Hello,

We build lift-and-turn stations for warehouses and packing halls, and lease most of them out. They start, stop and reverse all day and get knocked about between sites. We need an AC servo gear motor with a holding brake and an absolute encoder, 2,500 a year, at about 1,100 euros each.

The motor should give 1 kW at 2,000 rpm, geared down 29:1, as our motion programs assume. At the output we need 110 N m continuously and 330 N m in bursts, with less than 1 degree of backlash. The shaft end takes 4,400 N across its middle and 2,900 N pushing towards the motor. With the power off, the brake must hold 250 N m at the output. Position must survive a power cut without homing.

It bolts to our existing frames: flange 210 mm across, pilot 140 f8 and 4 mm high, six M10 bolts on a 180 mm circle. The shaft end is 38 h6, 55 mm long, its tip 69 mm from the mounting face, with a 10 x 8 key 45 mm long. Behind that face we have 350 mm, and the unit may weigh 32 kg. Our cabinets feed three-phase 120 V at 5.6 A, 17 A in bursts; 24 V for the brake; and 5 V with a 3.6 V battery line for a serial encoder. Our cables fit an MS3102A18-10P power receptacle and CMV1 receptacles, two-pole for the brake and ten-pole for the encoder, all facing the same side.

Halls reach 40 °C, with dust and splashes, so IP44. We want 12,000 hours without touching the gears or their grease. Our fitters must be able to change the encoder or the brake on site without opening the gears.

We take it you have what drive makers usually have: machining, grinding, gear cutting, presswork, winding, welding and assembly, with foundries, forges, moulders, heat treaters and electronics houses on call.

Regards,
Purchasing, station drives

**Design reasoning**

**What arrives at the shaft**

1 kW at 2,000 rpm is 4.8 N m at the rotor. If the reducer is 90 per cent efficient, the output gets 4.8 × 29 × 0.9 = 125 N m at 69 rpm. At 17 A I count on 14.3 N m, so about 370 N m. The amplifier can deliver that, so I size the gears for 370 and not for the 330 asked.

The side load matters more to the bearings. A 6308 in front and a 6013 behind it sit 41.5 mm apart, centre to centre, and the 4,400 N acts 55 mm ahead of the front one. That bearing carries 4,400 × 96.5 / 41.5 = 10.2 kN. With a catalogue rating of about 42 kN it lasts (42/10.2)³ = 70 million turns, some 16,800 hours at 69 rpm. The 2,900 N of thrust is 0.28 of that load, below the 0.3 or so at which it would count.

Thrust towards the motor goes from the shaft into a collar shrunk on in front of the bearing, through the bearing, and into a retaining ring in the case. The collar is 0.05 mm tight on a 40 mm seat: 46 MPa × 1,810 mm² × 0.12 gives 10 kN of grip against 2,900 N. The same collar, hardened, is the output seal's track.

**Twenty-nine to one within 350 mm**

A worm at 70 per cent efficiency would need 110 / (29 × 0.7) = 5.4 N m from a 4.8 N m motor, so it is out. Two planetary stages would do it: suns of 30 and 36 teeth in a ring of 144 give 5.8 × 5 = 29. That means two suns, six planets and a long ring gear, all cut and finished, with three planets a stage to take each knock. I expect that to cost more.

I choose a single cycloidal stage, where two discs with 29 lobes roll inside 30 fixed pins. Its many small pieces are plain pins and rings. The pins are 7 mm on a 146 mm circle and carry loose 10 mm rollers. Their seats wrap more than half round them, so they cannot fall inwards. The discs are 12 mm thick and ride on opposed cams of 1.75 mm throw. Their centrifugal forces cancel, which leaves a couple of 65 N × 16 mm, about 1 N m, at 2,000 rpm.

Eight 14 mm pins in the output shaft's carrier take the torque out through 19 mm rollers. At 370 N m the worst pin sees 1.93 kN, 22.5 mm from the carrier, which is 161 MPa in bending. The carrier's back is relieved 60 mm across, because the front cam's roller row sweeps 57.5 mm.

Lobes ground after a quench would need form grinding on 5,000 discs a year. I doubt that the price carries that, so I cut the discs from plate supplied at 450 HB and fine mill the lobes. A ground bearing-steel race pressed into each bore gives the cam rollers a harder track.

A bought motor flanged to the reducer would need a jaw coupling some 65 mm long. That takes the 316 mm I arrive at to about 381. Instead the rotor shaft carries the cams itself. It runs in a 6204 inside the carrier, a fixed 6205 in the shield between gears and motor, and a sprung 6204 at the rear.

**Holding the load and knowing where it is**

At the output a brake would have to hold 250 N m. On the rotor it needs 250 / 29 = 8.6 N m, so it goes there. Six springs of 74 N press a phenolic lining on two faces at a mean radius of 37.5 mm. At the lining's lowest friction, 0.32, that holds 10.7 N m, or 309 N m at the output. The driving hub is 48 mm across its flats, so that the friction disc passes over the 47 mm rear bearing and the brake comes off backwards with its housing; of the brake, only the hub and its key stay on the rotor.

The encoder also sits on the rotor, where one output turn is spread over 29. A glass code disc gives the angle, and a small magnet drives a turn counter that the cabinet's battery keeps alive. The coupling has unequal tongues and an off-centre blade, so a new encoder goes on one way only.

**Shapes that follow from the making**

Case, ring housing and shield are sand-cast iron, turned, with spigots for centring. The case narrows to a waist behind its flange. A plain 200 mm drum there, with the same bores, would add about 1,050 cm³, or 7.5 kg, and break the mass limit. It would also cover the customer's bolts. Six M8 studs at 16 kN each clamp the stack. After 30 per cent settling, friction at 0.12 on a 90 mm radius holds about 730 N m, twice the peak.

The stator frame has one section along its length, so it is sawn from an aluminium extrusion and bored. It is shrunk on the stack and carries the heat out. The two housings behind it have thick screw lugs between thinner walls. Pressure die casting tends to leave pores in such lugs, so they are gravity die cast, with a chill at each lug. The thin connector box, encoder base and cup are pressure die cast. Their outsides have 1 to 2 degrees of draft.

The 12-tooth, 10-pole motor has a 0.7 mm gap between rotor banding and stator. Its copper loses about 3 × 5.6² × 0.44 Ω × 1.4 = 58 W when hot.

**Leads, assembly and service**

Three phase leads drop from the power receptacle through its box and a window in the housing to the winding, and the earth lead ends on a screw under the box. Spare turns in the box let the receptacle lift 30 mm for soldering. The encoder's harness has a loop, so the cup can be held off while it is plugged in.

Assembly starts from the shield: rotor, stator, terminal housing, brake, encoder and box on one side; then ring, discs, grease and the output case on the other. For service, four screws release the encoder and four more the brake housing. The gears stay shut. An M8 eye bolt takes the hoist.

**Against the brief**

- 1 kW at 2,000 rpm, 29:1: the ratio is met. Continuous power in 40 °C air is to be tested; I estimate 125 °C in the winding.
- 110 and 330 N m: to be tested. I calculate 125 and 370 if the reducer reaches 90 per cent; the lobes then bear an estimated 660 MPa rated and 1,040 at peak. At 2,000 rpm, 330 N m takes 15 A and 60 + 15 × 0.62 = 69 V a phase before inductance, all that 120 V gives; fewer turns would need more than 5.6 A for the 1 kW, so the amplifier must weaken the field with the 2 A left, unless the customer needs bursts only at lower speed.
- Shaft loads: met by bearings and collar. In the 40 mm shaft, 4,400 N × 55 mm and 370 N m of twist make 64 MPa; even tripled for the press fit, that is below the 300 MPa or so that 42CrMo4 endures.
- Backlash: met when new. With the play of the cam rollers, 2 × (0.07/48 + 0.08/50.75) rad is 0.35 degrees, and tolerances add about 0.2, still under 1; wear is to be tested.
- Brake: met, 309 N m.
- Position after a power cut: met while the cabinet's battery lasts and stays plugged in.
- Mounting, shaft end, supplies and receptacles: met. With the 0.05 mm of play that the inner spigots have, the pilot would run from 139.887 to 139.950 mm and reach 7 µm below f8, so it is turned to the limits of 140 f8 itself, 139.894 to 139.957 mm. All three receptacles face up.
- Length and mass: met, 316 mm and 29 kg.
- IP44: to be tested. Every joint has a gasket or O-ring.
- 12,000 hours: met for the front output bearing at 69 rpm; the other bearings, the lobes, the cam rollers and the 200 g of grease are to be tested.
- Encoder and brake change: met, but the load must be propped while the brake is off, and the new brake needs its 24 V while it slides onto the hub. A new encoder must be homed once.
- Knocks between sites: not shown. The customer must say how hard they are, for a shock test.
- Price: not costed. That must be done against the 1,100 euros before release. The cycloidal stage, the milled discs and the extruded frame are meant to serve it.

Some weak spots stay open. The milled lobes are softer than ground bearing steel. There is no breather, so warming puts an estimated 0.25 bar on the lip seals; their maker must confirm that, or a breather is needed. The four-pole power receptacle leaves no contacts for a winding thermistor, so the amplifier must trip on overload and encoder temperature; I have to ask whether the customer's does. The encoder doesn't see the gears' backlash. At peak torque the key presses the customer's hub with 19.5 kN on 35 × 3 mm, 185 MPa, so hubs should be steel, which the customer has yet to confirm.

design.py (build123d, millimetres) builds the pieces and their assembly, and ends with product, the parts list, where each made piece names the folder of its shop programs. Its other words: bodies: what moves as one, the first standing still; joins: how the copies of a body hold; joints: a tree, each at 0 in the pose drawn; after: joints that move first; stops: copies that meet at the end of a range; couples: gears, screws, belts and cables; springs: their two ends; cables: drawn only; order: each copy with the way it comes from, and how far; show: about six seconds of the product at work; stands: false if it is held, hung or bolted down; mounted: what a wall, door or bench holds; in_place: wound, tied or threaded where it sits; carries: the load of its use; yearly: how many are made in a year; spec: the ratings, loads, sizes and flows of such a product; drives: what moves each axis; tolerances: datums, sizes and fits that matter, by piece. Part 1 of 3:

FILE: design.py
"""AC servo gear motor, 1 kW, with holding brake, absolute encoder and a 29:1 cycloidal reducer.

Round pieces are drawn along their own z, which points to the shaft end; their y points up.
A station is a distance along the axis from the mounting face. Turned outlines are lists of
(diameter, z) or (diameter, z, corner): a positive corner is a radius, a negative one a chamfer.
"""
import math
from build123d import *

# ---- Fits and threads
SLIP = 0.05  # play of a spigot, taken off the spigot
RUN = 0.02  # play of a ground pin or shaft in its bore, and of the ring housing's spigots
TIGHT = 0.03  # interference of a pressed hub or pin
COLLAR_TIGHT = 0.05  # the shrunk seal collar takes the thrust toward the motor
K5 = 0.01  # oversize of a bearing journal
P9 = 0.03  # undersize of a keyseat
GASKET_T = 0.5  # sheet; the fibre gaskets of the ring housing lose 0.1 when tightened, and are drawn unsqueezed
SQUEEZED = 0.4  # the gap that a rubber gasket is tightened to
DIE_DRAFT, SAND_DRAFT = 1, 1.5
PAD_STOCK = 1.5  # a pad is cast so much higher, with draft, and milled level
PITCH = {3: 0.5, 4: 0.7, 5: 0.8, 8: 1.25, 12: 1.5}
CLEAR = {3: 3.4, 4: 4.5, 5: 5.5, 8: 9}
TAP_DRILL = {3: 2.5, 4: 3.3, 5: 4.2, 8: 6.8, 12: 10.5}
POINT = 140  # drill point
EDGE_BREAK = 0.3  # on the cut edges that a hand meets

# ---- The stack, from the mounting face back
CASE_L, RING_W, SHIELD_L, FRAME_L, TERMINAL_L, HOUSING_L = 82, 32, 50.5, 49.5, 28, 29.5
PAD_H, BASE_T, CUP_L = 6.5, 6.5, 30
RING_AT = -CASE_L - GASKET_T - RING_W / 2
SHIELD_AT = RING_AT - RING_W / 2 - GASKET_T
FRAME_AT = SHIELD_AT - SHIELD_L
TERMINAL_AT = FRAME_AT - FRAME_L
HOUSING_AT = TERMINAL_AT - TERMINAL_L
REAR_AT = HOUSING_AT - HOUSING_L
BASE_AT = REAR_AT - PAD_H - SQUEEZED
CUP_AT = BASE_AT - BASE_T - SQUEEZED

# ---- Bearings (bore, outside, width, balls), seals and retaining rings (bore, outside, width)
B6308, B6013, B6205, B6204, B688 = (40, 90, 23, 8), (65, 100, 18, 14), (25, 52, 15, 9), (20, 47, 14, 8), (8, 16, 5, 9)
OUTPUT_SEAL, INPUT_SEAL = (50, 68, 8), (30, 42, 7)
CASE_CLIP, SHIELD_CLIP, TIP_CLIP, E_CLIP = (82, 93.5, 3), (46, 55, 2), (19, 24, 1.2), (6, 12, 0.7)
FRONT_BEARING_AT, INNER_BEARING_AT, TIP_BEARING_AT = -2, -46, -66.5  # front faces
INPUT_BEARING_AT, REAR_BEARING_AT, ENCODER_BEARING_AT = -120, -260, -288.5  # front faces

# ---- Output case: flange 210, pilot 140 f8, 6 x M10 bolts on 180
FLANGE_D, FLANGE_T, PILOT_D, PILOT_H = 210, 13, 139.957, 4  # the pilot is drawn at the top of 140 f8; h8 from there down ends where f8 does
BOLT_CIRCLE, BOLTS, FLANGE_HOLE = 180, 6, 11
AXIS_H = FLANGE_D / 2
NOSE_D, NOSE_H, WAIST_D, BELLY_D, BELL_D = 104, 10, 108, 123, 142
JOINT_D, JOINT_T = 200, 14
REGISTER_D, REGISTER_DEPTH = 164, 5.5
STUD, STUD_L, STUD_IN = 8, 75, 13.5  # class 8.8 at 23 N m: 6 x 16 kN, less 30 % as the gaskets settle, hold 730 N m by friction
DOWEL, DOWEL_ANGLE = (8, 50), 270  # clocks case, ring and shield, and alone would bear the peak torque at 82 MPa of shear
DOWEL_HOLE, DOWEL_DRILL = (DOWEL[0] + 0.03, 9.5), (DOWEL[0] - 0.2, 10)  # in case and shield: diameter, depth
PLUG, PLUG_L, PLUG_HEAD, PLUG_SEAL = 12, 12, (17, 3), (12.2, 15.9, 1.5)  # DIN 908 on a DIN 7603 ring
PLUG_BOSS, SPOT_FACE = 22, (18, 3)
CASE_PLUG = (14, 62.5, -39)  # angle, seat radius, z
CASE_FRONT = [(NOSE_D - 2, NOSE_H, -1), (NOSE_D, PILOT_H, 1), (PILOT_D, PILOT_H, -0.5), (PILOT_D, 0),
              (FLANGE_D, 0, -1), (FLANGE_D, -FLANGE_T, -1)]
CASE_WAIST = [(WAIST_D, -FLANGE_T, 5), (BELLY_D, -46, 4), (BELL_D - 3, -52, 7), (BELL_D + 2, JOINT_T - CASE_L, 3)]
CASE_JOINT = [(JOINT_D, JOINT_T - CASE_L, -1), (JOINT_D - 0.6, -CASE_L, -0.5)]
CASE_BORE = [(REGISTER_D, -CASE_L, -0.5), (REGISTER_D, REGISTER_DEPTH - CASE_L), (134, REGISTER_DEPTH - CASE_L, -0.5),
             (130, INNER_BEARING_AT - B6013[2], 4), (B6013[1], INNER_BEARING_AT - B6013[2], -1), (B6013[1], INNER_BEARING_AT + 2),
             (B6308[1] + 2, -34), (B6308[1], -32), (B6308[1], FRONT_BEARING_AT), (82, FRONT_BEARING_AT), (82, -0.5), (62, -0.5)]
CASE_SEAL_BORE = [(62, NOSE_H - OUTPUT_SEAL[2]), (OUTPUT_SEAL[1], NOSE_H - OUTPUT_SEAL[2]), (OUTPUT_SEAL[1], NOSE_H, -0.7)]
CASE_GROOVE = (CASE_CLIP[1], FRONT_BEARING_AT - B6308[2], CASE_CLIP[2] + 0.15)  # diameter, front wall, width

# ---- Cycloid stage: 29 lobes against 30 pins
# Grease: 200 g of NLGI 2, 45 % of the 500 cm3 that the parts leave free; 60 K of warming then puts 0.25 bar on the lip seals
RATIO = 29
RING_PINS, PIN_CIRCLE, PIN_ANGLE, THROW = RATIO + 1, 146, 90, 1.75
RING_PIN_D, RING_PIN_L, RING_ROLLER_D, ROLLER_L = 7, 43, 10, 28
LOBE_PLAY, HOLE_PLAY = 0.03, 0.05  # a side; with the play of the rollers, 0.35 degrees of backlash
DISC_T, DISC_GAP = 12, 4
OUTPUT_PINS, OUTPUT_CIRCLE, OUTPUT_PIN_D, OUTPUT_PIN_L, OUTPUT_ROLLER_D = 8, 96, 14, 46, 19
DISC_HOLE = OUTPUT_ROLLER_D + 2 * THROW + 2 * HOLE_PLAY
CAM_D, CAM_ROLLER_D, CAM_ROLLERS, CAM_RIB_D, CAM_BORE = 40, 7, 16, 46, 22
DISC_BORE, RACE_TIGHT = 62, 0.05
RACE_CLOSURE = 0.03  # the race's bore is ground larger by what it closes when pressed in, so that the rollers keep their play
RACE_BORE = CAM_D + 2 * CAM_ROLLER_D + RUN + RACE_CLOSURE
CAM_KEY = (6, 6, 25, 3.5)  # width, height, length, depth in the shaft
DISC_SPACER = (116, 128, DISC_GAP - 0.1)
RING_D, RING_BORE, RING_GROOVE = 204, PIN_CIRCLE - 2, (PIN_CIRCLE + RING_ROLLER_D + 1.5, ROLLER_L + 0.4)
RING_HALF = [(RING_BORE, RING_PIN_L / 2), (REGISTER_D - RUN, RING_PIN_L / 2, -0.7), (REGISTER_D - RUN, RING_W / 2), (RING_D, RING_W / 2, -1)]
SIDE_WASHER_T, SIDE_HUB_D, SIDE_HUB_T = 2, 28, 2
SIDE_SPACER = [(CAM_BORE + 0.1, 0), (CAM_RIB_D, 0, -0.3), (CAM_RIB_D, SIDE_WASHER_T), (SIDE_HUB_D, SIDE_WASHER_T),
               (SIDE_HUB_D, SIDE_WASHER_T + SIDE_HUB_T), (CAM_BORE + 0.1, SIDE_WASHER_T + SIDE_HUB_T)]
BEARING_SPACER = (CAM_BORE + 0.1, 32, RING_AT - ROLLER_L / 2 - SIDE_WASHER_T - SIDE_HUB_T - INPUT_BEARING_AT)

# ---- Output shaft: end 38 h6 x 55 with a DIN 6885 key 10 x 8
SHAFT_D, SHAFT_TIP, SHAFT_END_L = 38, 69, 55
OUTPUT_KEY, OUTPUT_KEY_AT = (10, 8, 45, 5), 43
END_TAP = (8, 20, 24)  # thread, tapped, drilled
CARRIER_D, CARRIER_T, CARRIER_AT = 122, 18, RING_AT + ROLLER_L / 2 + 0.5
OUTPUT_PIN_AT = CARRIER_AT + CARRIER_T - OUTPUT_PIN_L  # pressed in against an anvil, flush with the carrier's front
COLLAR_L = SHAFT_TIP - SHAFT_END_L - FRONT_BEARING_AT
SHAFT_OUTSIDE = [(SHAFT_D, SHAFT_TIP, -1), (SHAFT_D, SHAFT_TIP - SHAFT_END_L), (B6308[0] + K5, SHAFT_TIP - SHAFT_END_L, -0.5),
                 (B6308[0] + K5, FRONT_BEARING_AT - B6308[2], 0.8), (50, FRONT_BEARING_AT - B6308[2], -0.5), (50, -32), (62, INNER_BEARING_AT + 3),
                 (B6013[0] + K5, INNER_BEARING_AT), (B6013[0] + K5, INNER_BEARING_AT - B6013[2], 0.8), (73, INNER_BEARING_AT - B6013[2]),
                 (73, CARRIER_AT + CARRIER_T, 0.8), (CARRIER_D, CARRIER_AT + CARRIER_T, -1), (CARRIER_D, CARRIER_AT, -1)]
RELIEF_D, RELIEF_AT = 60, CARRIER_AT + 2.5  # the front roller row orbits clear of the carrier, also when thrust brings that nearer
SHAFT_POCKET = [(RELIEF_D, CARRIER_AT), (RELIEF_D, RELIEF_AT), (B6204[1], RELIEF_AT, -0.7), (B6204[1], TIP_BEARING_AT + 1.5),
                (36, TIP_BEARING_AT + 1.5), (36, TIP_BEARING_AT + 6)]

# ---- Motor outline: 130 square with notched corners
MOTOR_W, NOTCH_AT, NOTCH_R, LUG_R = 130, 41.5, 12, 1.2
ROOT_R = 2  # where a cast pad or ridge meets a housing's side
SCREW_CIRCLE, TIE_ANGLE, REAR_ANGLE = 139, 30, 60
TIE_TAP, REAR_TAP = (5, 14, 17), (5, 12, 15)
SIDE_GROOVE, TOP_GROOVE = (24.5, 7, 4), ((12, 17.5, 23, 28.5), 3, 2.5)  # offsets, width, depth
STATOR_D, FRONT_SPIGOT_D, SPIGOT_L, FRAME_HOLE = 120, 118, 3.5, 6.2
CORD, CORD_SEAT = 1.5, (4, 1.15)  # O-rings at the spigots: seat over the spigot's diameter, depth

# ---- Input shield
SHIELD_T, SEAT_OVER, SEAT_LIP, SEAT_FLAT = 21, 1, 7, 21
EYE, EYE_L, EYE_SEAT, EYE_Z, EYE_BOSS, EYE_TURN = (8, 17, 20), 15, 97.5, -31.5, 23, 15
CAST_BLEND = 3
SHIELD_PLUG, SHIELD_SPOT = (20, 97, -12), (20, 3)
PLUG_TAP, GREASE_WAY, STUD_TAP = (PLUG, 12.8, 15.1), (5, 35), (STUD, 17, 20)
# Gaskets, thrust and tolerances bring the carrier 0.75 nearer the shield at most; the rollers have 1.4 of room, and so have the pins' ends
GUIDE_GAP = 0.9
GUIDE_H = RING_AT - ROLLER_L / 2 - GUIDE_GAP - SHIELD_AT  # the ring that guides the rear disc
SHIELD_REGISTER = [(JOINT_D, 0, -0.5), (REGISTER_D, 0, -0.5), (REGISTER_D, -REGISTER_DEPTH)]
SHIELD_TROUGHS = [(134, -REGISTER_DEPTH), (132, -14, 3), (110, -14, 3), (107, GUIDE_H), (89, GUIDE_H), (87, -9, 3), (68, -9, 3), (66, GUIDE_H)]
SEAT_Z = INPUT_BEARING_AT - B6205[2] - SHIELD_AT
HUB_Z = SEAT_Z - 4 - INPUT_SEAL[2]
SHIELD_BORE = [(B6205[1], GUIDE_H, -1), (B6205[1], SEAT_Z), (46, SEAT_Z), (46, SEAT_Z - 1.5), (36, SEAT_Z - 1.5)]
SHIELD_SEAL_BORE = [(36, HUB_Z + INPUT_SEAL[2]), (INPUT_SEAL[1], HUB_Z + INPUT_SEAL[2]), (INPUT_SEAL[1], HUB_Z, -0.7)]
SHIELD_HOLLOW = [(60, HUB_Z), (62, -SHIELD_T, 3), (108, -SHIELD_T, 4), (112, -SHIELD_L - SPIGOT_L)]
SHIELD_GROOVE = (SHIELD_CLIP[1], INPUT_BEARING_AT - SHIELD_AT + SHIELD_CLIP[2] + 0.15, SHIELD_CLIP[2] + 0.15)

# ---- Stator and rotor: 12 teeth, 10 poles
SLOTS, STATOR_BORE, SLOT_R, TOOTH_W, SLOT_MOUTH, TIP_T = 12, 76, 53, 10, 3, 1.5
LAMINATIONS, LAMINATION_T, STACK_AT = 70, 0.5, -173
SHRINK = 0.2  # the frame goes on at 220 C; it outgrows the stack by 0.11 at 100 C, where the least grip still holds 250 N m
FRAME_GROWTH = 0.1  # both registers of the frame open by so much once it is shrunk on, and their spigots are turned to suit
SHIELD_SPIGOT_D, TERMINAL_SPIGOT_D = FRONT_SPIGOT_D + FRAME_GROWTH - SLIP, STATOR_D + FRAME_GROWTH - SLIP
STACK_L = LAMINATIONS * LAMINATION_T
STATOR_TURN = 180 / SLOTS  # brings a tooth to the top, behind which the stack is notched
STATOR_NOTCH = (4, 58.5)  # clocks the sheets, and the stack on the shrinking fixture: width, radius of its floor
INSULATOR_T, FENCE_H, LINER_T = 2.5, 3, 0.3
LINER_L = STACK_L + 2 * INSULATOR_T  # through both insulators: 2.5 of creepage from wire to iron
WEDGE = (40.8, 0.4, 8.6)  # radius, thickness, width
# The coils lie on the liners and fill the slots: 0.44 ohm a phase, 6.3 A/mm2 and 59 W hot; about 125 C at rated load in air of 40 C
COIL_R, END_TURN = (41.3, 50.9), 7
POLES, MAGNET_ROWS, STAGGER, MAGNET_T, MAGNET_EDGE, MAGNET_ARC = 10, 2, 3, 3, 1.8, 32
CORE_D, CORE_BORE, BAND_T = 68, 30, 0.3
CORE_HALF = [(CORE_BORE, STACK_L / 2, -0.5), (CORE_D, STACK_L / 2, -0.3)]
CORE_HOLES = (6, 49, 10)  # lightening holes: count, circle, diameter
BRAKE_HUB_AT, BRAKE_SEAT_D, BRAKE_KEY = -233, 25, (8, 7, 14, 4)
BRAKE_KEY_AT = BRAKE_HUB_AT - BRAKE_KEY[2] / 2 - 1
ROTOR_TIP, ROTOR_END, COUPLING_SEAT_D = TIP_BEARING_AT + 4, -280, 16
ROTOR_FRONT = [(B6204[0] + K5, ROTOR_TIP, -0.7), (B6204[0] + K5, TIP_BEARING_AT - B6204[2] - 0.5), (CAM_BORE - RUN, TIP_BEARING_AT - B6204[2] - 0.5, -0.5),
               (CAM_BORE - RUN, INPUT_BEARING_AT - 0.3), (B6205[0] + K5, INPUT_BEARING_AT - 0.3, -0.5), (B6205[0] + K5, INPUT_BEARING_AT - B6205[2]),
               (INPUT_SEAL[0], INPUT_BEARING_AT - B6205[2], -0.7), (INPUT_SEAL[0], STACK_AT + 8, 1.5), (38, STACK_AT + 8, -0.5)]
ROTOR_REAR = [(38, STACK_AT, -0.5), (CORE_BORE + TIGHT, STACK_AT), (CORE_BORE + TIGHT, STACK_AT - STACK_L), (29, STACK_AT - STACK_L - 2),
              (29, BRAKE_HUB_AT), (BRAKE_SEAT_D + TIGHT, BRAKE_HUB_AT), (BRAKE_SEAT_D + TIGHT, BRAKE_HUB_AT - BRAKE_KEY[2] - 2),
              (24.5, BRAKE_HUB_AT - BRAKE_KEY[2] - 3), (24.5, REAR_BEARING_AT), (B6204[0] + K5, REAR_BEARING_AT),
              (B6204[0] + K5, REAR_BEARING_AT - B6204[2], -0.7), (COUPLING_SEAT_D + TIGHT, REAR_BEARING_AT - B6204[2]),
              (COUPLING_SEAT_D + TIGHT, ROTOR_END, -0.5)]
TIP_SHIM = (20.1, 28, 0.5)  # chosen from 0.2 to 0.8, so that the circlip goes in and leaves 0.1 of end play at most
TIP_GROOVE = (TIP_CLIP[0], TIP_BEARING_AT + TIP_SHIM[2] + 1.3, 1.3)

# ---- Terminal housing, connector box and power receptacle (MS3102A18-10P: flange 35, holes 27 apart)
POWER_AT, POWER_SIDE, POWER_PAD_H = -220.5, 14, 69.5
BOX_W, BOX_FROM, BOX_TO, BOX_FOOT, BOX_RIB, BOX_LEDGE = 58, -22, 5, 3, 5.5, (43, 9)
TOWER_W, TOWER_H, TOWER_DROP, TOWER_BORE = 36.5, 22, 4.5, 29
TOWER_FLOOR = 3.5  # the leads' spare turns lie above it
BOX_ROOM = (-8.25, 18.5, 36, 6)  # middle, length, width, height
TOWER_POCKET = (12, 7, TOWER_W - 6, 0.5)  # middle, length, width, height over the foot
BOX_SCREWS = [(x, y) for x in (-18.5, 1.5) for y in (-25, 25)]
POWER_FLANGE, POWER_HOLES, POWER_SHELL, POWER_PINS = (35, 2.5), 27, (28.6, 21.5), 8
TAIL_L = 7  # a receptacle's solder cups end so far under its flange
SMALL_TAP, EARTH_TAP = (3, 6.6, 7.5), (4, 7.4, 8.5)
WINDOW, EARTH_SIDE = (17, -13.5, 18, 17), 1  # side, z, width, length
LUG_T, LUG_TURN, LUG_BARREL = 0.8, -30, (6, 3.2, 5.5)  # the earth lug; its barrel's reach, diameter and height
EARTH_ROOM = (-7.5, -11.5, 11, 12)  # the gasket's opening round the lug: middle, length, width
LEAD_D, LEAD_HOLES = 2.2, [(-2, 9.5), (-7.5, 7.5), (-10.5, 0)]  # where the phase leads pass the gasket
TERMINAL_BORE = (114, 116.5)  # front, rear

# ---- Brake housing and the two small receptacles (CMV1: flange 24, holes 17.5 apart)
BRAKE_PLUG_AT, BRAKE_PLUG_SIDE, BRAKE_PAD_H = -258.5, -29.5, 72
ENCODER_PLUG_AT, ENCODER_PAD_H = CUP_AT - 18, 41
SMALL_FLANGE, SMALL_HOLES, SMALL_SHELL, SMALL_BORE = (24, 1.5), 17.5, (16, 9), 13
SHORT_TAP = (3, 4.8, 6)
RIDGE_D, REAR_EDGE, HEAD_ROOM, HEAD_NOTCH_L, HEAD_POCKET_L = 11.4, 0.6, 10, 9, 6.6
REAR_WALL, WAVE_T, ENCODER_PILOT_D = 6, 2, 38
WAVE_WASHER, WAVES = (39, 46.6, 0.5), 3  # 4.5 high when free; the lengths that set its room are held to 0.05 each, 0.4 in all
YOKE_D, YOKE_T, YOKE_BORE, BRAKE_CIRCLE = 112, 18, 58, 102
YOKE_SCREWS, YOKE_TAP, YOKE_SEAL = (11, 169, 270), (5, 11, 13), (5.7, 10, 1)
BASE_TAP = (4, 9.3, 10.4)  # blind, so that no water follows the thread
FLOOR_Z = REAR_WALL - HOUSING_L
WAVE_Z = REAR_BEARING_AT - B6204[2] - WAVE_T - HOUSING_AT
HOUSING_MOUTH = [(115.5, SPIGOT_L), (114.2, FLOOR_Z + 3)]
HOUSING_REGISTER = [(YOKE_D + 0.1, FLOOR_Z + 3, -0.5), (YOKE_D + 0.1, FLOOR_Z)]
HOUSING_TROUGH = [(80, FLOOR_Z), (78, WAVE_Z + 1, 2), (57, WAVE_Z + 1, 2), (55, FLOOR_Z + 6, 1)]
HOUSING_BORE = [(B6204[1] + RUN, FLOOR_Z + 6, -0.7), (B6204[1] + RUN, WAVE_Z), (ENCODER_PILOT_D, WAVE_Z), (ENCODER_PILOT_D, -HOUSING_L - PAD_H, -0.4),
                (ENCODER_PILOT_D + 2, -HOUSING_L - PAD_H)]

# ---- Brake: 6 springs of 74 N on two faces at a mean radius of 37.5 hold 13.3 N m at the lining's friction of 0.40, and 10.7 at its least, 0.32;
# the coil, hot and at 21.6 V, pulls 630 N across the widest gap, 0.25
BRAKE_GAP, ARMATURE_T, LINING_T, END_PLATE_T, PLATE_BORE, LINING_D = 0.2, 4.8, 6, 3.8, 58, 90
COIL_ROOM, LEAD_SLOT = (68, 90, 14), (6, 13, 28)
SPRINGS, SPRING_ANGLE, SPRING_POCKET = 6, 20, (8.5, 13.7)
SPRING_D, SPRING_WIRE, SPRING_COILS, SPRING_FREE = 8, 1.3, 6, 18.5
SPRING_L = SPRING_POCKET[1] + BRAKE_GAP
POSTS, POST_ANGLE, POST_D, POST_TAP = 3, 110, 8, (4, 11.5, 13.5)
POST_L = BRAKE_GAP + ARMATURE_T + LINING_T
HUB_FLATS, HUB_D, HUB_L, HUB_LEAD = 48, 56, BRAKE_KEY[2], 0.8  # the disc's hole passes over the rear bearing
YOKE_AT = REAR_AT + REAR_WALL + YOKE_T  # its pole face

# ---- Encoder
OCTAGON_W, OCTAGON_FLAT, ENCODER_CIRCLE, BASE_SCREW_ANGLE, CUP_SCREW_ANGLE = 84, 57, 92, 52.5, 37.5
CUP_D, CUP_WALL, CUP_EDGE, CUP_ROOT, CUP_FLANGE_T, CUP_PAD_W = 80.5, 2.5, 3, 1.2, 6.5, 25
CUP_BORE, CUP_PAD_Z = CUP_D - 2 * CUP_WALL, 1.5 - CUP_FLANGE_T
BOARD_AT, BOARD_D, BOARD_FLAT, BOARD_T, BOARD_CIRCLE, BOARD_ANGLE = -307.7, 62, 25, 1.6, 52, 30
BASE_BEARING_Z = ENCODER_BEARING_AT - BASE_AT
ENCODER_WAVE, ENCODER_WAVE_T = (12.8, 15.8, 0.2), 1.5  # parts the outer rings with 20 N, and so takes the play out of both bearings
PAIR_L = 2 * B688[2] + ENCODER_WAVE_T
BASE_LIP_Z = BASE_BEARING_Z - PAIR_L
BASE_FRONT = [(31, 3), (ENCODER_PILOT_D - SLIP, 3, -0.5), (ENCODER_PILOT_D - SLIP, 0), (46, 0), (47, -3, 1), (67, -3, 1), (68, 0)]
BASE_BACK = [(CUP_BORE - 0.4, -BASE_T), (CUP_BORE - 0.8, -BASE_T - 3, 0.8), (CUP_BORE - 6, -BASE_T - 3, 0.8), (CUP_BORE - 6.5, -BASE_T, 1),
             (37, -BASE_T, 1), (36.5, BASE_BEARING_Z - 3, 2), (24, BASE_BEARING_Z - 3, 1), (23.4, BASE_LIP_Z - 1.3, 0.8)]
BASE_BORE = [(13, BASE_LIP_Z - 1.3), (13, BASE_LIP_Z), (B688[1] + RUN, BASE_LIP_Z), (B688[1] + RUN, BASE_BEARING_Z, -0.4), (30, BASE_BEARING_Z, 1)]
BOARD_POST_D, BOARD_TAP = 6.5, (3, 6, 7.5)
COUPLING_D, COUPLING_L, TONGUE_L, CROSS_D, CROSS_T, BLADE_W = 26, 9, 3, 24, 3, 3
TONGUES, BLADE_OFF = ((1, 5), (-1, 4)), 1  # side and width of each tongue; with the blade off centre, the coupling mates one way only
TONGUE_FROM, TONGUE_TO, TONGUE_STOP = 5, 11.5, (6.4, -4)  # the stops lie in the hub's bore, and let the cross slide 0.5 each way
LIP_T, LIP_SLIT, LIP_GRIP, LIP_L, LIP_BEAD, FINGER_L, FINGER_LEAN = 0.8, 0.8, 0.1, 18, 0.25, 5.5, 0.4  # the cross's springs
SLOT_LEAD, BLADE_LEAD = 0.3, 0.5
COUPLING_AT = REAR_BEARING_AT - B6204[2]
CROSS_PLAY = 0.5  # along the axis, on each side of the cross
CROSS_AT = COUPLING_AT - COUPLING_L - CROSS_PLAY
CODE_DISC, CODE_DISC_AT, COUNT_MAGNET = (10, 30, 1), -304, (6, 2)
SPINDLE_TIP, BLADE_L = CROSS_AT - ENCODER_BEARING_AT, CROSS_T + CROSS_PLAY
CODE_Z = CODE_DISC_AT - ENCODER_BEARING_AT
SPINDLE_D = B688[0] - RUN
SPINDLE = [(SPINDLE_D, SPINDLE_TIP, -0.4), (SPINDLE_D, -PAIR_L), (10.2, -PAIR_L), (10.2, CODE_Z + 2), (24, CODE_Z + 2), (24, CODE_Z),
           (CODE_DISC[0] - SLIP, CODE_Z), (CODE_DISC[0] - SLIP, CODE_Z - CODE_DISC[2], -0.3)]
SPINDLE_GROOVE = (E_CLIP[0], E_CLIP[2] + 0.05, E_CLIP[2] + 0.05)
LOCK_D, LOCK_T = {3: 6.2, 4: 7.6, 5: 9.2, 8: 14.8}, {3: 0.8, 4: 0.9, 5: 1.2, 8: 2}  # DIN 127 spring washers, pressed flat


# ======== Sketches and cutters that several pieces share
def polar(radius, angle):
    return radius * math.cos(math.radians(angle)), radius * math.sin(math.radians(angle))


def outline(points, plane=Plane.XY):
    """A closed outline through (x, y) or (x, y, corner)."""
    with BuildSketch(plane) as sketch:
        turn = sum(a[0] * b[1] - a[1] * b[0] for a, b in zip(points, points[1:] + points[:1]))
        Polygon(*[p[:2] for p in (points if turn > 0 else points[::-1])], align=None)
        for x, y, corner in (p for p in points if len(p) > 2):
            vertex = sketch.vertices().sort_by_distance((x, y))[0]
            fillet(vertex, corner) if corner > 0 else chamfer(vertex, -corner)
    return sketch.sketch


def section(points):
    """Half the section of a turned shape, from (diameter, z, corner)."""
    return outline([(d / 2, *rest) for d, *rest in points], Plane.XZ)


def mirrored(points):
    return [(d, -z, *corner) for d, z, *corner in reversed(points)]


def sleeve(bore, outside, length, edge=0.0):
    """The section of a plain ring that stands on z = 0."""
    corner = (-edge,) if edge else ()
    return section([(bore, 0, *corner), (outside, 0, *corner), (outside, length, *corner), (bore, length, *corner)])


def groove(d, front, width, other):
    return section([(d, front), (other, front), (other, front - width), (d, front - width)])


def cone(d):
    return d / 2 / math.tan(math.radians(POINT / 2))


def tapped(thread, depth, core_depth):
    """A blind tapped hole, down from z = 0."""
    core = TAP_DRILL[thread]
    with BuildPart() as hole:
        revolve(section([(0, 0), (thread, 0), (thread, -depth), (core, -depth), (core, -core_depth), (0, -core_depth - cone(core))]), Axis.Z)
    return hole.part


def drilled(d, depth):
    """A blind hole with the drill's point, down from z = 0."""
    with BuildPart() as hole:
        revolve(section([(0, 0), (d, 0), (d, -depth), (0, -depth - cone(d))]), Axis.Z)
    return hole.part


def dowel_hole():
    """Drilled and reamed, down from z = 0."""
    (d, depth), (core, core_depth) = DOWEL_HOLE, DOWEL_DRILL
    with BuildPart() as hole:
        revolve(section([(0, 0), (d + 0.6, 0), (d, -0.3), (d, -depth), (core, -depth), (core, -core_depth), (0, -core_depth - cone(core))]), Axis.Z)
    return hole.part


def radial(angle, radius, z):
    """The plane that faces outward at that angle, radius and height."""
    return Plane(origin=(*polar(radius, angle), z), x_dir=(0, 0, 1), z_dir=(*polar(1, angle), 0))


def top(side, height, z):
    """The plane of a pad on top of a housing."""
    return Plane(origin=(side, height, z), x_dir=(0, 0, 1), z_dir=(0, 1, 0))


def keyseat(key, shaft_d, z, angle=0):
    """The floor of a keyseat."""
    with BuildSketch(radial(angle, shaft_d / 2 - key[3], z)) as seat:
        SlotOverall(key[2], key[0] - P9)
    return seat.sketch


def keyway_reach(key, bore):
    return bore / 2 + key[1] - key[3] + 0.3


def quarters(points):
    return [(x * c - y * s, x * s + y * c, *corner) for c, s in ((1, 0), (0, 1), (-1, 0), (0, -1)) for x, y, *corner in points]


def motor_points(over=0.0, edge=LUG_R):
    half, notch = MOTOR_W / 2 + over, NOTCH_AT + over
    return quarters([(half, notch, edge), (notch, notch, NOTCH_R - over), (notch, half, edge)])


def octagon():
    half, flat = OCTAGON_W / 2, OCTAGON_FLAT / 2
    return outline(quarters([(half, flat, 2), (flat, half, 2)]))


def notches(circle, count, angle, width):
    """Notches that run outward from a circle of screws."""
    with BuildSketch() as sketch:
        with PolarLocations(circle / 2 + width, count, angle):
            SlotCenterToCenter(2 * width, width)
    return sketch.sketch


def face_rim(part, plane):
    """The outer wire of a piece's largest face in that plane."""
    faces = [f for f in part.faces().filter_by(plane) if abs(plane.to_local_coords(f.center()).Z) < 0.01]
    return max(faces, key=lambda f: f.area).outer_wire()


def cord_seat(d, face, way):
    """The mouth of a register, with the seat of its O-ring; way points into the piece."""
    return [(d + CORD_SEAT[0], face), (d + CORD_SEAT[0], face + way * CORD_SEAT[1]), (d, face + way * CORD_SEAT[1], -0.3)]


# ======== Reducer
DOWEL_XY = polar(BOLT_CIRCLE / 2, DOWEL_ANGLE)


def case_plug_boss():
    with BuildPart() as boss:
        with BuildSketch(radial(*CASE_PLUG).offset(SPOT_FACE[1])):
            Circle(PLUG_BOSS / 2)
        extrude(amount=-11.5, taper=-4)
    return boss.part


def spot_face():
    """The plug's seat, up from z = 0, with its rim broken."""
    (d, depth), flare = SPOT_FACE, 2
    with BuildPart() as seat:
        revolve(section([(0, 0), (d, 0), (d, depth - EDGE_BREAK), (d + 2 * flare, depth - EDGE_BREAK + flare), (0, depth - EDGE_BREAK + flare)]), Axis.Z)
    return seat.part


def flange_hole():
    """Through the flange, down from z = 0, with both mouths broken."""
    mouth = FLANGE_HOLE + 2 * EDGE_BREAK
    with BuildPart() as hole:
        revolve(section([(0, 0), (mouth, 0), (FLANGE_HOLE, -EDGE_BREAK), (FLANGE_HOLE, EDGE_BREAK - FLANGE_T), (mouth, -FLANGE_T), (0, -FLANGE_T)]), Axis.Z)
    return hole.part


def make_output_case():
    with BuildPart() as case:
        revolve(section(CASE_FRONT + CASE_WAIST + CASE_JOINT + CASE_BORE + CASE_SEAL_BORE), Axis.Z)
        revolve(groove(*CASE_GROOVE, B6308[1] - 2), Axis.Z, mode=Mode.SUBTRACT)
        add(case_plug_boss())
        with Locations(radial(*CASE_PLUG)):
            add(spot_face(), mode=Mode.SUBTRACT)
        with BuildSketch(radial(*CASE_PLUG)):
            Circle(PLUG / 2)
        extrude(amount=-22, mode=Mode.SUBTRACT)
        with PolarLocations(BOLT_CIRCLE / 2, BOLTS, 90):
            add(flange_hole(), mode=Mode.SUBTRACT)
        with BuildSketch(Plane.XY.offset(-CASE_L)):
            with PolarLocations(BOLT_CIRCLE / 2, BOLTS):
                Circle(CLEAR[STUD] / 2)
        extrude(amount=JOINT_T, mode=Mode.SUBTRACT)
        with Locations((*DOWEL_XY, -CASE_L)):
            add(dowel_hole(), rotation=(180, 0, 0), mode=Mode.SUBTRACT)
    return case.part


def make_ring_housing():
    with BuildPart() as ring:
        revolve(section(RING_HALF + mirrored(RING_HALF)), Axis.Z)
        revolve(groove(RING_GROOVE[0], RING_GROOVE[1] / 2, RING_GROOVE[1], RING_BORE - 2), Axis.Z, mode=Mode.SUBTRACT)
        with PolarLocations(PIN_CIRCLE / 2, RING_PINS, PIN_ANGLE):
            Hole(RING_PIN_D / 2)
        with PolarLocations(BOLT_CIRCLE / 2, BOLTS):
            Hole(CLEAR[STUD] / 2)
        with Locations(DOWEL_XY):
            Hole(DOWEL[0] / 2)
    return ring.part


def make_ring_gasket():
    with BuildPart() as gasket:
        with BuildSketch():
            Circle(JOINT_D / 2)
            Circle(REGISTER_D / 2 + 0.3, mode=Mode.SUBTRACT)
            with PolarLocations(BOLT_CIRCLE / 2, BOLTS):
                Circle(CLEAR[STUD] / 2, mode=Mode.SUBTRACT)
            with Locations(DOWEL_XY):
                Circle(CLEAR[STUD] / 2, mode=Mode.SUBTRACT)
        extrude(amount=GASKET_T)
    return gasket.part


def seat_reliefs():
    """The four lugs of the motor seat that take no screw are only a lip."""
    half, notch = MOTOR_W / 2 + SEAT_OVER, NOTCH_AT + SEAT_OVER
    with BuildSketch(Plane.XY.offset(-SHIELD_T)) as sketch:
        with PolarLocations(0, 4):
            add(outline([(SEAT_FLAT - 5, half + 4.5), (notch + 5, notch + 0.5, 6), (notch + 11, notch + 3), (notch + 11, half + 4.5)]))
    return sketch.sketch


def shield_body(stock=0.0):
    """The shield's outside, solid: disc, motor seat and the eye's boss."""
    rim = JOINT_D - 2 * SHIELD_T * math.tan(math.radians(SAND_DRAFT))
    with BuildPart() as body:
        revolve(section([(0, stock), (JOINT_D, stock), (rim, -SHIELD_T, 1.5), (0, -SHIELD_T)]), Axis.Z)
        extrude(Pos(0, 0, -SHIELD_L - stock) * outline(motor_points(SEAT_OVER, 2)), SHIELD_L + stock - SHIELD_T + 1, taper=-SAND_DRAFT)
        extrude(seat_reliefs(), SEAT_LIP + SHIELD_T - SHIELD_L, mode=Mode.SUBTRACT)
        root = [e for e in body.edges().filter_by_position(Axis.Z, -SHIELD_T - 0.01, -SHIELD_T + 0.01) if e.center().length < 85]
        fillet(root, CAST_BLEND)
        foot, flank, toe = -EYE_Z - SHIELD_T, EYE_BOSS / 2 + 1, EYE_BOSS / 2 + 1.1 + CAST_BLEND
        side = [(0, EYE_BOSS / 2), (foot, flank, CAST_BLEND), (foot, toe), (foot + 2, toe)]
        with BuildSketch(radial(0, MOTOR_W / 2 - 2, EYE_Z)):
            Circle(EYE_BOSS / 2)
            add(outline(side + mirrored(side)))
        extrude(amount=EYE_SEAT - MOTOR_W / 2 + 2)
    return body.part


def make_input_shield():
    spigot = SHIELD_SPIGOT_D
    with BuildPart() as shield:
        add(shield_body())
        revolve(section([(0, GUIDE_H), (107, GUIDE_H), (110, -14), (spigot - 10, -14), (spigot - 10, -SHIELD_L + 1), (spigot, -SHIELD_L + 1),
                         (spigot, -SHIELD_L - SPIGOT_L, -0.5), (0, -SHIELD_L - SPIGOT_L)]), Axis.Z)
        revolve(section([(0, 5), (JOINT_D, 5), (JOINT_D, 0)] + SHIELD_REGISTER[1:] + SHIELD_TROUGHS + SHIELD_BORE + SHIELD_SEAL_BORE + SHIELD_HOLLOW
                        + [(0, -SHIELD_L - SPIGOT_L)]), Axis.Z, mode=Mode.SUBTRACT)
        revolve(groove(*SHIELD_GROOVE, B6205[1] - 2), Axis.Z, mode=Mode.SUBTRACT)
        with BuildSketch():  # five stud holes go through; the one under the eye's boss is blind
            with PolarLocations(BOLT_CIRCLE / 2, BOLTS - 1, 360 / BOLTS, 360 - 360 / BOLTS):
                Circle(STUD / 2)
        extrude(amount=-SHIELD_T, mode=Mode.SUBTRACT)
        with Locations((BOLT_CIRCLE / 2, 0)):
            add(tapped(*STUD_TAP), mode=Mode.SUBTRACT)
        with Locations(DOWEL_XY):
            add(dowel_hole(), mode=Mode.SUBTRACT)
        with Locations((0, 0, -SHIELD_L)):
            with PolarLocations(SCREW_CIRCLE / 2, 4, TIE_ANGLE):
                add(tapped(*TIE_TAP), rotation=(180, 0, 0), mode=Mode.SUBTRACT)
        with Locations(radial(0, EYE_SEAT, EYE_Z)):
            add(tapped(*EYE), mode=Mode.SUBTRACT)
        with Locations(radial(*SHIELD_PLUG)):
            Cylinder(SHIELD_SPOT[0] / 2, SHIELD_SPOT[1], align=(Align.CENTER, Align.CENTER, Align.MIN), mode=Mode.SUBTRACT)
            add(tapped(*PLUG_TAP), mode=Mode.SUBTRACT)
            add(drilled(*GREASE_WAY), mode=Mode.SUBTRACT)
    return shield.part


def make_output_shaft():
    with BuildPart() as shaft:
        revolve(section([(0, SHAFT_TIP)] + SHAFT_OUTSIDE + SHAFT_POCKET + [(0, SHAFT_POCKET[-1][1])]), Axis.Z)
        with Locations((0, 0, SHAFT_TIP)):
            add(tapped(*END_TAP), mode=Mode.SUBTRACT)
        with BuildSketch(Plane.XY.offset(CARRIER_AT)):
            with PolarLocations(OUTPUT_CIRCLE / 2, OUTPUT_PINS):
                Circle(OUTPUT_PIN_D / 2)
        extrude(amount=CARRIER_T, mode=Mode.SUBTRACT)
        extrude(keyseat(OUTPUT_KEY, SHAFT_D, OUTPUT_KEY_AT, 180), OUTPUT_KEY[1], mode=Mode.SUBTRACT)
    return shaft.part


# Plain rings and pins: bore (0 if solid), outside, length, chamfer
SEAL_COLLAR = (B6308[0] + K5 - COLLAR_TIGHT, OUTPUT_SEAL[0], COLLAR_L, 0.8)
OUTPUT_PIN = (0, OUTPUT_PIN_D + TIGHT, OUTPUT_PIN_L, 1)
OUTPUT_ROLLER = (OUTPUT_PIN_D + TIGHT + 2 * RUN, OUTPUT_ROLLER_D, ROLLER_L, 0.5)
RING_PIN = (0, RING_PIN_D - RUN, RING_PIN_L, 0.5)
RING_ROLLER = (RING_PIN_D + RUN, RING_ROLLER_D, ROLLER_L, 0.3)
DISC_RACE = (RACE_BORE, DISC_BORE + RACE_TIGHT, DISC_T, 0.4)
BRAKE_SPACER = (4.2, POST_D, POST_L, 0.3)


def turned_ring(bore, outside, length, edge=0.0):
    with BuildPart() as ring:
        revolve(sleeve(bore, outside, length, edge) if bore else
                section([(0, 0), (outside, 0, -edge), (outside, length, -edge), (0, length)]), Axis.Z)
    return ring.part


def make_seal_collar():
    return turned_ring(*SEAL_COLLAR)


def make_output_pin():
    return turned_ring(*OUTPUT_PIN)


def make_output_roller():
    return turned_ring(*OUTPUT_ROLLER)


def make_ring_pin():
    return turned_ring(*RING_PIN)


def make_ring_roller():
    return turned_ring(*RING_ROLLER)


def make_disc_race():
    return turned_ring(*DISC_RACE)


def make_disc_spacer():
    return turned_ring(*DISC_SPACER, 0.3)


def make_bearing_spacer():
    return turned_ring(*BEARING_SPACER, 0.3)


def make_side_spacer():
    with BuildPart() as spacer:
        revolve(section(SIDE_SPACER), Axis.Z)
    return spacer.part


def lobe(t):
    """The disc's rim at t radians: the path of a ring pin's centre, less the roller and the play."""
    n, radius, inset = RING_PINS, PIN_CIRCLE / 2, RING_ROLLER_D / 2 + LOBE_PLAY
    x, y = radius * math.cos(t) - THROW * math.cos(n * t), radius * math.sin(t) - THROW * math.sin(n * t)
    dx, dy = -radius * math.sin(t) + THROW * n * math.sin(n * t), radius * math.cos(t) - THROW * n * math.cos(n * t)
    speed = math.hypot(dx, dy)
    return x - inset * dy / speed, y + inset * dx / speed


def lobe_arcs():
    """The rim as arcs through three points each, in the smallest steps of t at the hollows between the lobes."""
    cuts = [0.025, 0.08, 0.17, 0.32, 0.68, 0.83, 0.92, 0.975, 1.025]
    rim = lambda part: lobe(2 * math.pi * part / RATIO)
    return [(rim(k + a), rim(k + (a + b) / 2), rim(k + b)) for k in range(RATIO) for a, b in zip(cuts, cuts[1:])]


def make_cycloid_disc():
    """The lobes are finished after the heat treatment, within 0.01 of their form. Five rollers share the rated torque at 660 MPa, and the peak gives 1040."""
    with BuildPart() as disc:
        with BuildSketch():
            with BuildLine():
                add([Edge.make_three_point_arc(*arc) for arc in lobe_arcs()])
            make_face()
        extrude(amount=DISC_T)
        Hole(DISC_BORE / 2)
        with PolarLocations(OUTPUT_CIRCLE / 2, OUTPUT_PINS):
            Hole(DISC_HOLE / 2)
    return disc.part


def make_eccentric():
    with BuildPart() as eccentric:
        Cylinder(CAM_RIB_D / 2, DISC_GAP)
        for side in (1, -1):
            with BuildSketch(Plane.XY.offset(side * DISC_GAP / 2)):
                with Locations((0, side * THROW)):
                    Circle((CAM_D - RUN) / 2)
            extrude(amount=side * DISC_T)
        Hole(CAM_BORE / 2)
        ends = eccentric.edges().group_by(Axis.Z)
        chamfer(ends[0] + ends[-1], 0.4)
        Box(keyway_reach(CAM_KEY, CAM_BORE), CAM_KEY[0], ROLLER_L, align=(Align.MIN, Align.CENTER, Align.CENTER), mode=Mode.SUBTRACT)
    return eccentric.part


# ======== Motor
def frame_profile():
    with BuildSketch() as profile:
        add(outline(motor_points()))
        with GridLocations(MOTOR_W, 2 * SIDE_GROOVE[0], 2, 2):
            RectangleRounded(2 * SIDE_GROOVE[2], SIDE_GROOVE[1], 1, mode=Mode.SUBTRACT)
        for offset in TOP_GROOVE[0]:
            with GridLocations(2 * offset, MOTOR_W, 2, 2):
                RectangleRounded(TOP_GROOVE[1], 2 * TOP_GROOVE[2], 1, mode=Mode.SUBTRACT)
        with PolarLocations(SCREW_CIRCLE / 2, 4, TIE_ANGLE):
            Circle(FRAME_HOLE / 2, mode=Mode.SUBTRACT)
    return profile.sketch


FRAME_BORE = (cord_seat(FRONT_SPIGOT_D, 0, -1) + [(FRONT_SPIGOT_D, STACK_AT - FRAME_AT), (STATOR_D, STACK_AT - FRAME_AT)]
              + cord_seat(STATOR_D, -FRAME_L, 1)[::-1])


def make_stator_frame():
    with BuildPart() as frame:
        extrude(frame_profile(), -FRAME_L)
        chamfer([edge for z in (0, -FRAME_L) for edge in face_rim(frame.part, Plane.XY.offset(z)).edges()], EDGE_BREAK)
        revolve(section([(0, 0)] + FRAME_BORE + [(0, -FRAME_L)]), Axis.Z, mode=Mode.SUBTRACT)
    return frame.part


def slot_points(inset=0.0, start=STATOR_BORE / 2 - 1):
    """One slot, about the x axis, made smaller by inset."""
    half = math.radians(180 / SLOTS)
    flank = lambda x: x * math.tan(half) - (TOOTH_W / 2 + inset) / math.cos(half)
    neck, root, floor = STATOR_BORE / 2 + TIP_T + inset, STATOR_BORE / 2 + TIP_T + 1.2 + inset, SLOT_R - inset
    side = [(start, SLOT_MOUTH / 2, 0.3), (neck, SLOT_MOUTH / 2, 0.3), (root, flank(root), 0.5), (floor, flank(floor), 1.5 - inset)]
    return [(x, -y, r) for x, y, r in side] + side[::-1]


def slots(inset=0.0):
    with BuildSketch() as sketch:
        with PolarLocations(0, SLOTS):
            add(outline(slot_points(inset)))
    return sketch.sketch


def notch_points():
    """The stacking notch, about the x axis."""
    (width, floor), mouth = STATOR_NOTCH, STATOR_D / 2 + 0.6
    return [(floor, -width / 2, 0.3), (mouth, -width / 2, 0.3), (mouth, width / 2, 0.3), (floor, width / 2, 0.3)]


def make_lamination():
    with BuildPart() as lamination:
        with BuildSketch():
            Circle((STATOR_D + SHRINK) / 2)
            Circle(STATOR_BORE / 2, mode=Mode.SUBTRACT)
            add(slots(), mode=Mode.SUBTRACT)
            add(outline(notch_points()), rotation=90 - STATOR_TURN, mode=Mode.SUBTRACT)
        extrude(amount=LAMINATION_T)
    return lamination.part


INSULATOR_IN, INSULATOR_OUT = STATOR_BORE + 1, 110


def make_stator_insulator():
    """Lies on the end of the stack, with the slot liners standing through it; two fences hold the end turns."""
    high = INSULATOR_T + FENCE_H
    with BuildPart() as insulator:
        revolve(section([(INSULATOR_IN, 0), (INSULATOR_OUT, 0), (INSULATOR_OUT - 0.2, high), (INSULATOR_OUT - 3, high), (INSULATOR_OUT - 3.2, INSULATOR_T),
                         (INSULATOR_IN + 3.2, INSULATOR_T), (INSULATOR_IN + 3, high), (INSULATOR_IN + 0.2, high)]), Axis.Z)
        extrude(slots(), high, mode=Mode.SUBTRACT)
    return insulator.part

def make_rotor_shaft():
    with BuildPart() as shaft:
        revolve(section([(0, ROTOR_TIP)] + ROTOR_FRONT + ROTOR_REAR + [(0, ROTOR_END)]), Axis.Z)
        revolve(groove(*TIP_GROOVE, CAM_BORE), Axis.Z, mode=Mode.SUBTRACT)
        extrude(keyseat(CAM_KEY, CAM_BORE, RING_AT), CAM_KEY[1], mode=Mode.SUBTRACT)
        extrude(keyseat(BRAKE_KEY, BRAKE_SEAT_D, BRAKE_KEY_AT), BRAKE_KEY[1], mode=Mode.SUBTRACT)
    return shaft.part


def make_rotor_core():
    with BuildPart() as core:
        revolve(section(CORE_HALF + mirrored(CORE_HALF)), Axis.Z)
        with PolarLocations(CORE_HOLES[1] / 2, CORE_HOLES[0]):
            Hole(CORE_HOLES[2] / 2)
    return core.part


def housing_profile(side, width, height, ridges=0):
    """The motor's outline as cast, with a pad on top and ridges along the rear screws, all blended at their roots."""
    left, right, high = side - width / 2, side + width / 2, height + PAD_STOCK
    with BuildSketch() as profile:
        add(outline(motor_points()))
        add(outline([(left, 0), (right, 0), (right, high, LUG_R), (left, high, LUG_R)]))
        if ridges:
            with PolarLocations(SCREW_CIRCLE / 2, ridges, REAR_ANGLE + 90):
                Circle(RIDGE_D / 2)
        edges = profile.wire().order_edges()
        roots = [a @ 1 for a, b in zip(edges, edges[1:] + edges[:1]) if (a % 1).get_angle(b % 0) > 1]
        fillet([profile.vertices().sort_by_distance(root)[0] for root in roots], ROOT_R)
    return profile.sketch


def terminal_body(stock=0.0):
    """The terminal housing's outside, solid, with the pad for the connector box."""
    with BuildPart() as body:
        with BuildSketch(Plane.XY.offset(-TERMINAL_L - stock)):
            add(housing_profile(POWER_SIDE, BOX_W, POWER_PAD_H))
        extrude(amount=TERMINAL_L + 2 * stock, taper=DIE_DRAFT)
    return body.part


def lead_window(stock=0.0):
    with BuildPart() as window:
        with BuildSketch(top(WINDOW[0], POWER_PAD_H + stock, WINDOW[1])):
            RectangleRounded(WINDOW[3], WINDOW[2], 3)
        extrude(amount=-22 - stock, taper=2)
    return window.part


BOX_TAPS = [(POWER_SIDE + y, POWER_AT - TERMINAL_AT + x) for x, y in BOX_SCREWS]  # side, z
TERMINAL_REGISTER = cord_seat(STATOR_D, -TERMINAL_L, 1) + [(STATOR_D, SPIGOT_L + 0.5 - TERMINAL_L)]


TERMINAL_FACES = (top(0, POWER_PAD_H, 0), Plane.XY, Plane.XY.offset(-TERMINAL_L))  # pad, front, rear


def faced(body, pad, *ends):
    """A housing's outside with its pad milled level, and the edges of pad and ends broken."""
    with BuildPart() as housing:
        add(body)
        split(bisect_by=pad, keep=Keep.BOTTOM)
        chamfer(list(dict.fromkeys(edge for face in (pad, *ends) for edge in face_rim(housing.part, face).edges())), EDGE_BREAK)
    return housing.part


def make_terminal_housing():
    with BuildPart() as housing:
        add(faced(terminal_body(), *TERMINAL_FACES))
        revolve(section([(0, 0), (TERMINAL_SPIGOT_D, 0), (TERMINAL_SPIGOT_D, SPIGOT_L, -0.5), (0, SPIGOT_L)]), Axis.Z)
        revolve(section([(0, -TERMINAL_L)] + TERMINAL_REGISTER + [(TERMINAL_BORE[1], TERMINAL_REGISTER[-1][1]), (TERMINAL_BORE[0], SPIGOT_L), (0, SPIGOT_L)]),
                Axis.Z, mode=Mode.SUBTRACT)
        add(lead_window(), mode=Mode.SUBTRACT)
        with PolarLocations(SCREW_CIRCLE / 2, 4, TIE_ANGLE):
            Hole(CLEAR[5] / 2)
        with Locations((0, 0, -TERMINAL_L)):
            with PolarLocations(SCREW_CIRCLE / 2, 4, REAR_ANGLE):
                add(tapped(*REAR_TAP), rotation=(180, 0, 0), mode=Mode.SUBTRACT)
        with Locations(*[top(side, POWER_PAD_H, z) for side, z in BOX_TAPS]):
            add(tapped(*SMALL_TAP), mode=Mode.SUBTRACT)
        with Locations(top(EARTH_SIDE, POWER_PAD_H, WINDOW[1])):
            add(tapped(*EARTH_TAP), mode=Mode.SUBTRACT)
    return housing.part


def head_rooms(stock=0.0):
    """Room for the heads of the tie screws: three open notches, and a pocket under the brake receptacle."""
    x, y = polar(SCREW_CIRCLE / 2, TIE_ANGLE)
    inner, low = x - HEAD_ROOM / 2, y - HEAD_ROOM / 2
    with BuildPart() as rooms:
        with BuildSketch(Plane.XY.offset(stock)):
            with PolarLocations(0, 3, 180, 270):
                add(outline([(inner, low, 3), (MOTOR_W / 2 + 3, low), (MOTOR_W / 2 + 3, NOTCH_AT + 3), (inner, NOTCH_AT + 3)]))
        extrude(amount=-HEAD_NOTCH_L - stock, taper=3.5)
        with BuildSketch(Plane.XY.offset(stock)):
            with Locations(polar(SCREW_CIRCLE / 2, TIE_ANGLE + 90)):
                Circle(HEAD_ROOM / 2)
        extrude(amount=-HEAD_POCKET_L - stock, taper=3)
    return rooms.part


def housing_body(stock=0.0):
    """The brake housing's outside, solid, with the pads for the receptacle and the encoder; it tapers toward the rear."""
    with BuildPart() as body:
        with BuildSketch(Plane.XY.offset(-stock)):
            add(housing_profile(BRAKE_PLUG_SIDE, SMALL_FLANGE[0] + 2, BRAKE_PAD_H, ridges=2))
        extrude(amount=HOUSING_L + stock, taper=DIE_DRAFT)
        fillet(body.edges().group_by(Axis.Z)[-1], REAR_EDGE)
        extrude(Pos(0, 0, HOUSING_L) * octagon(), PAD_H + stock, taper=2)
        mirror(about=Plane.XY, mode=Mode.REPLACE)
    return body.part


HOUSING_FACES = (top(0, BRAKE_PAD_H, 0), Plane.XY, Plane.XY.offset(-HOUSING_L - PAD_H))  # receptacle's pad, front, encoder's pad


def make_brake_housing():
    with BuildPart() as housing:
        add(faced(housing_body(), *HOUSING_FACES))
        add(head_rooms(), mode=Mode.SUBTRACT)
        revolve(section([(0, 0), (STATOR_D - SLIP, 0), (STATOR_D - SLIP, SPIGOT_L, -0.5), (0, SPIGOT_L)]), Axis.Z)
        revolve(section([(0, SPIGOT_L)] + HOUSING_MOUTH + HOUSING_REGISTER + HOUSING_TROUGH + HOUSING_BORE
                        + [(ENCODER_PILOT_D + 2, -HOUSING_L - PAD_H - 1), (0, -HOUSING_L - PAD_H - 1)]), Axis.Z, mode=Mode.SUBTRACT)
        with PolarLocations(SCREW_CIRCLE / 2, 4, REAR_ANGLE):
            Hole(CLEAR[5] / 2)
        with Locations(*[polar(BRAKE_CIRCLE / 2, angle) for angle in YOKE_SCREWS]):
            Hole(CLEAR[5] / 2)
        with Locations((0, 0, -HOUSING_L - PAD_H)):
            with PolarLocations(ENCODER_CIRCLE / 2, 4, BASE_SCREW_ANGLE):
                add(tapped(*BASE_TAP), rotation=(180, 0, 0), mode=Mode.SUBTRACT)
        with Locations(top(BRAKE_PLUG_SIDE, BRAKE_PAD_H, BRAKE_PLUG_AT - HOUSING_AT)):
            Cylinder(SMALL_BORE / 2, 30, align=(Align.CENTER, Align.CENTER, Align.MAX), mode=Mode.SUBTRACT)
            with GridLocations(SMALL_HOLES, SMALL_HOLES, 2, 2):
                add(tapped(*SHORT_TAP), mode=Mode.SUBTRACT)
    return housing.part


def box_base(width):
    with BuildSketch() as base:
        with Locations(((BOX_FROM + BOX_TO) / 2, 0)):
            RectangleRounded(BOX_TO - BOX_FROM, width, 1.5)
    return base.sketch


def box_room():
    with BuildSketch() as room:
        with Locations((BOX_ROOM[0], 0)):
            RectangleRounded(*BOX_ROOM[1:3], 2)
    return room.sketch


def tower_bore():
    with BuildPart() as bore:
        with BuildSketch(Plane.XY.offset(TOWER_H)):
            Circle(TOWER_BORE / 2)
        extrude(amount=TOWER_FLOOR - TOWER_H, taper=2.5)
    return bore.part


def box_casting():
    """The connector box without its holes. It stands upright, its x along the motor."""
    with BuildPart() as box:
        with BuildSketch():
            RectangleRounded(TOWER_W, TOWER_W, 2.5)
        extrude(amount=TOWER_H, taper=DIE_DRAFT)
        extrude(box_base(BOX_W), BOX_FOOT, taper=DIE_DRAFT)
        extrude(box_base(BOX_LEDGE[0]), BOX_LEDGE[1], taper=DIE_DRAFT)
        with BuildSketch():
            with Locations(((BOX_FROM + BOX_TO) / 2, 0)):
                Rectangle(13, BOX_W)
        extrude(amount=BOX_RIB, taper=DIE_DRAFT)
        with BuildSketch():  # the tower's front reaches down to the frame
            RectangleRounded(TOWER_W, TOWER_W, 2.5)
            split(bisect_by=Plane.YZ.offset(BOX_TO + 1))
        extrude(amount=-TOWER_DROP, taper=2)
        with BuildSketch(Plane.XY.offset(-TOWER_DROP)):
            with Locations((TOWER_POCKET[0], 0)):
                RectangleRounded(*TOWER_POCKET[1:3], 1.5)
        extrude(amount=TOWER_DROP + TOWER_POCKET[3], taper=4, mode=Mode.SUBTRACT)
        extrude(box_room(), BOX_ROOM[3], taper=4, mode=Mode.SUBTRACT)
        add(tower_bore(), mode=Mode.SUBTRACT)
    return box.part


def make_connector_box():
    with BuildPart() as box:
        add(box_casting())
        with Locations(*BOX_SCREWS):
            Hole(CLEAR[3] / 2)
        with Locations((0, 0, TOWER_H)):
            with GridLocations(POWER_HOLES, POWER_HOLES, 2, 2):
                add(tapped(*SMALL_TAP), mode=Mode.SUBTRACT)
    return box.part


def make_box_gasket():
    """It spans the window, and is the grommet that keeps the three phase leads off its edges."""
    with BuildPart() as gasket:
        with BuildSketch():
            add(box_base(BOX_W))
            with Locations(EARTH_ROOM[:2]):
                RectangleRounded(*EARTH_ROOM[2:], 1.5, mode=Mode.SUBTRACT)
            with Locations(*LEAD_HOLES):
                Circle(LEAD_D / 2 + 0.1, mode=Mode.SUBTRACT)
            with Locations(*BOX_SCREWS):
                Circle(CLEAR[3] / 2, mode=Mode.SUBTRACT)
        extrude(amount=GASKET_T)
    return gasket.part


# ======== Brake
def make_brake_yoke():
    with BuildPart() as yoke:
        revolve(Pos(0, 0, -YOKE_T) * sleeve(YOKE_BORE, YOKE_D, YOKE_T, 0.5), Axis.Z)
        revolve(groove(COIL_ROOM[0], 0, COIL_ROOM[2], COIL_ROOM[1]), Axis.Z, mode=Mode.SUBTRACT)
        with Locations((BRAKE_PLUG_SIDE, LEAD_SLOT[2])):
            Box(LEAD_SLOT[0], YOKE_D / 2, LEAD_SLOT[1], align=(Align.CENTER, Align.MIN, Align.MAX), mode=Mode.SUBTRACT)
        with PolarLocations(BRAKE_CIRCLE / 2, SPRINGS, SPRING_ANGLE):
            Hole(SPRING_POCKET[0] / 2, SPRING_POCKET[1])
        with PolarLocations(BRAKE_CIRCLE / 2, POSTS, POST_ANGLE):
            add(tapped(*POST_TAP), mode=Mode.SUBTRACT)
        with Locations(*[(*polar(BRAKE_CIRCLE / 2, angle), -YOKE_T) for angle in YOKE_SCREWS]):
            add(tapped(*YOKE_TAP), rotation=(180, 0, 0), mode=Mode.SUBTRACT)
    return yoke.part


def make_brake_armature():
    with BuildPart() as armature:
        with BuildSketch():
            Circle(YOKE_D / 2)
            Circle(PLATE_BORE / 2, mode=Mode.SUBTRACT)
            add(notches(BRAKE_CIRCLE, POSTS, POST_ANGLE, POST_D + 0.3), mode=Mode.SUBTRACT)
        extrude(amount=ARMATURE_T)
    return armature.part


def make_brake_plate():
    with BuildPart() as plate:
        with BuildSketch():
            Circle(YOKE_D / 2)
            Circle(PLATE_BORE / 2, mode=Mode.SUBTRACT)
            with PolarLocations(BRAKE_CIRCLE / 2, POSTS, POST_ANGLE):
                Circle(CLEAR[4] / 2, mode=Mode.SUBTRACT)
        extrude(amount=END_PLATE_T)
    return plate.part


def hub_hole():
    with BuildSketch() as hole:
        Rectangle(HUB_FLATS + 0.25, HUB_FLATS + 0.25)
        Circle(HUB_D / 2 + 0.5, mode=Mode.INTERSECT)
    return hole.sketch


def make_friction_disc(stock=0.0):
    """Pressed from a resin-bonded aramid brake lining: static friction 0.40, certified to 0.32 at least from -20 to 150 C."""
    with BuildPart() as disc:
        with BuildSketch(Plane.XY.offset(-stock)):
            Circle(LINING_D / 2)
            add(hub_hole(), mode=Mode.SUBTRACT)
        extrude(amount=LINING_T + 2 * stock, taper=DIE_DRAFT)
    return disc.part


def make_brake_hub():
    with BuildPart() as hub:
        Box(HUB_FLATS, HUB_FLATS, HUB_L, align=(Align.CENTER, Align.CENTER, Align.MIN))
        chamfer(hub.edges().group_by(Axis.Z)[0], HUB_LEAD)
        revolve(sleeve(BRAKE_SEAT_D, HUB_D, HUB_L, 0.5), Axis.Z, mode=Mode.INTERSECT)
        Box(keyway_reach(BRAKE_KEY, BRAKE_SEAT_D), BRAKE_KEY[0], 2 * HUB_L, align=(Align.MIN, Align.CENTER, Align.CENTER), mode=Mode.SUBTRACT)
    return hub.part


def make_brake_spacer():
    return turned_ring(*BRAKE_SPACER)
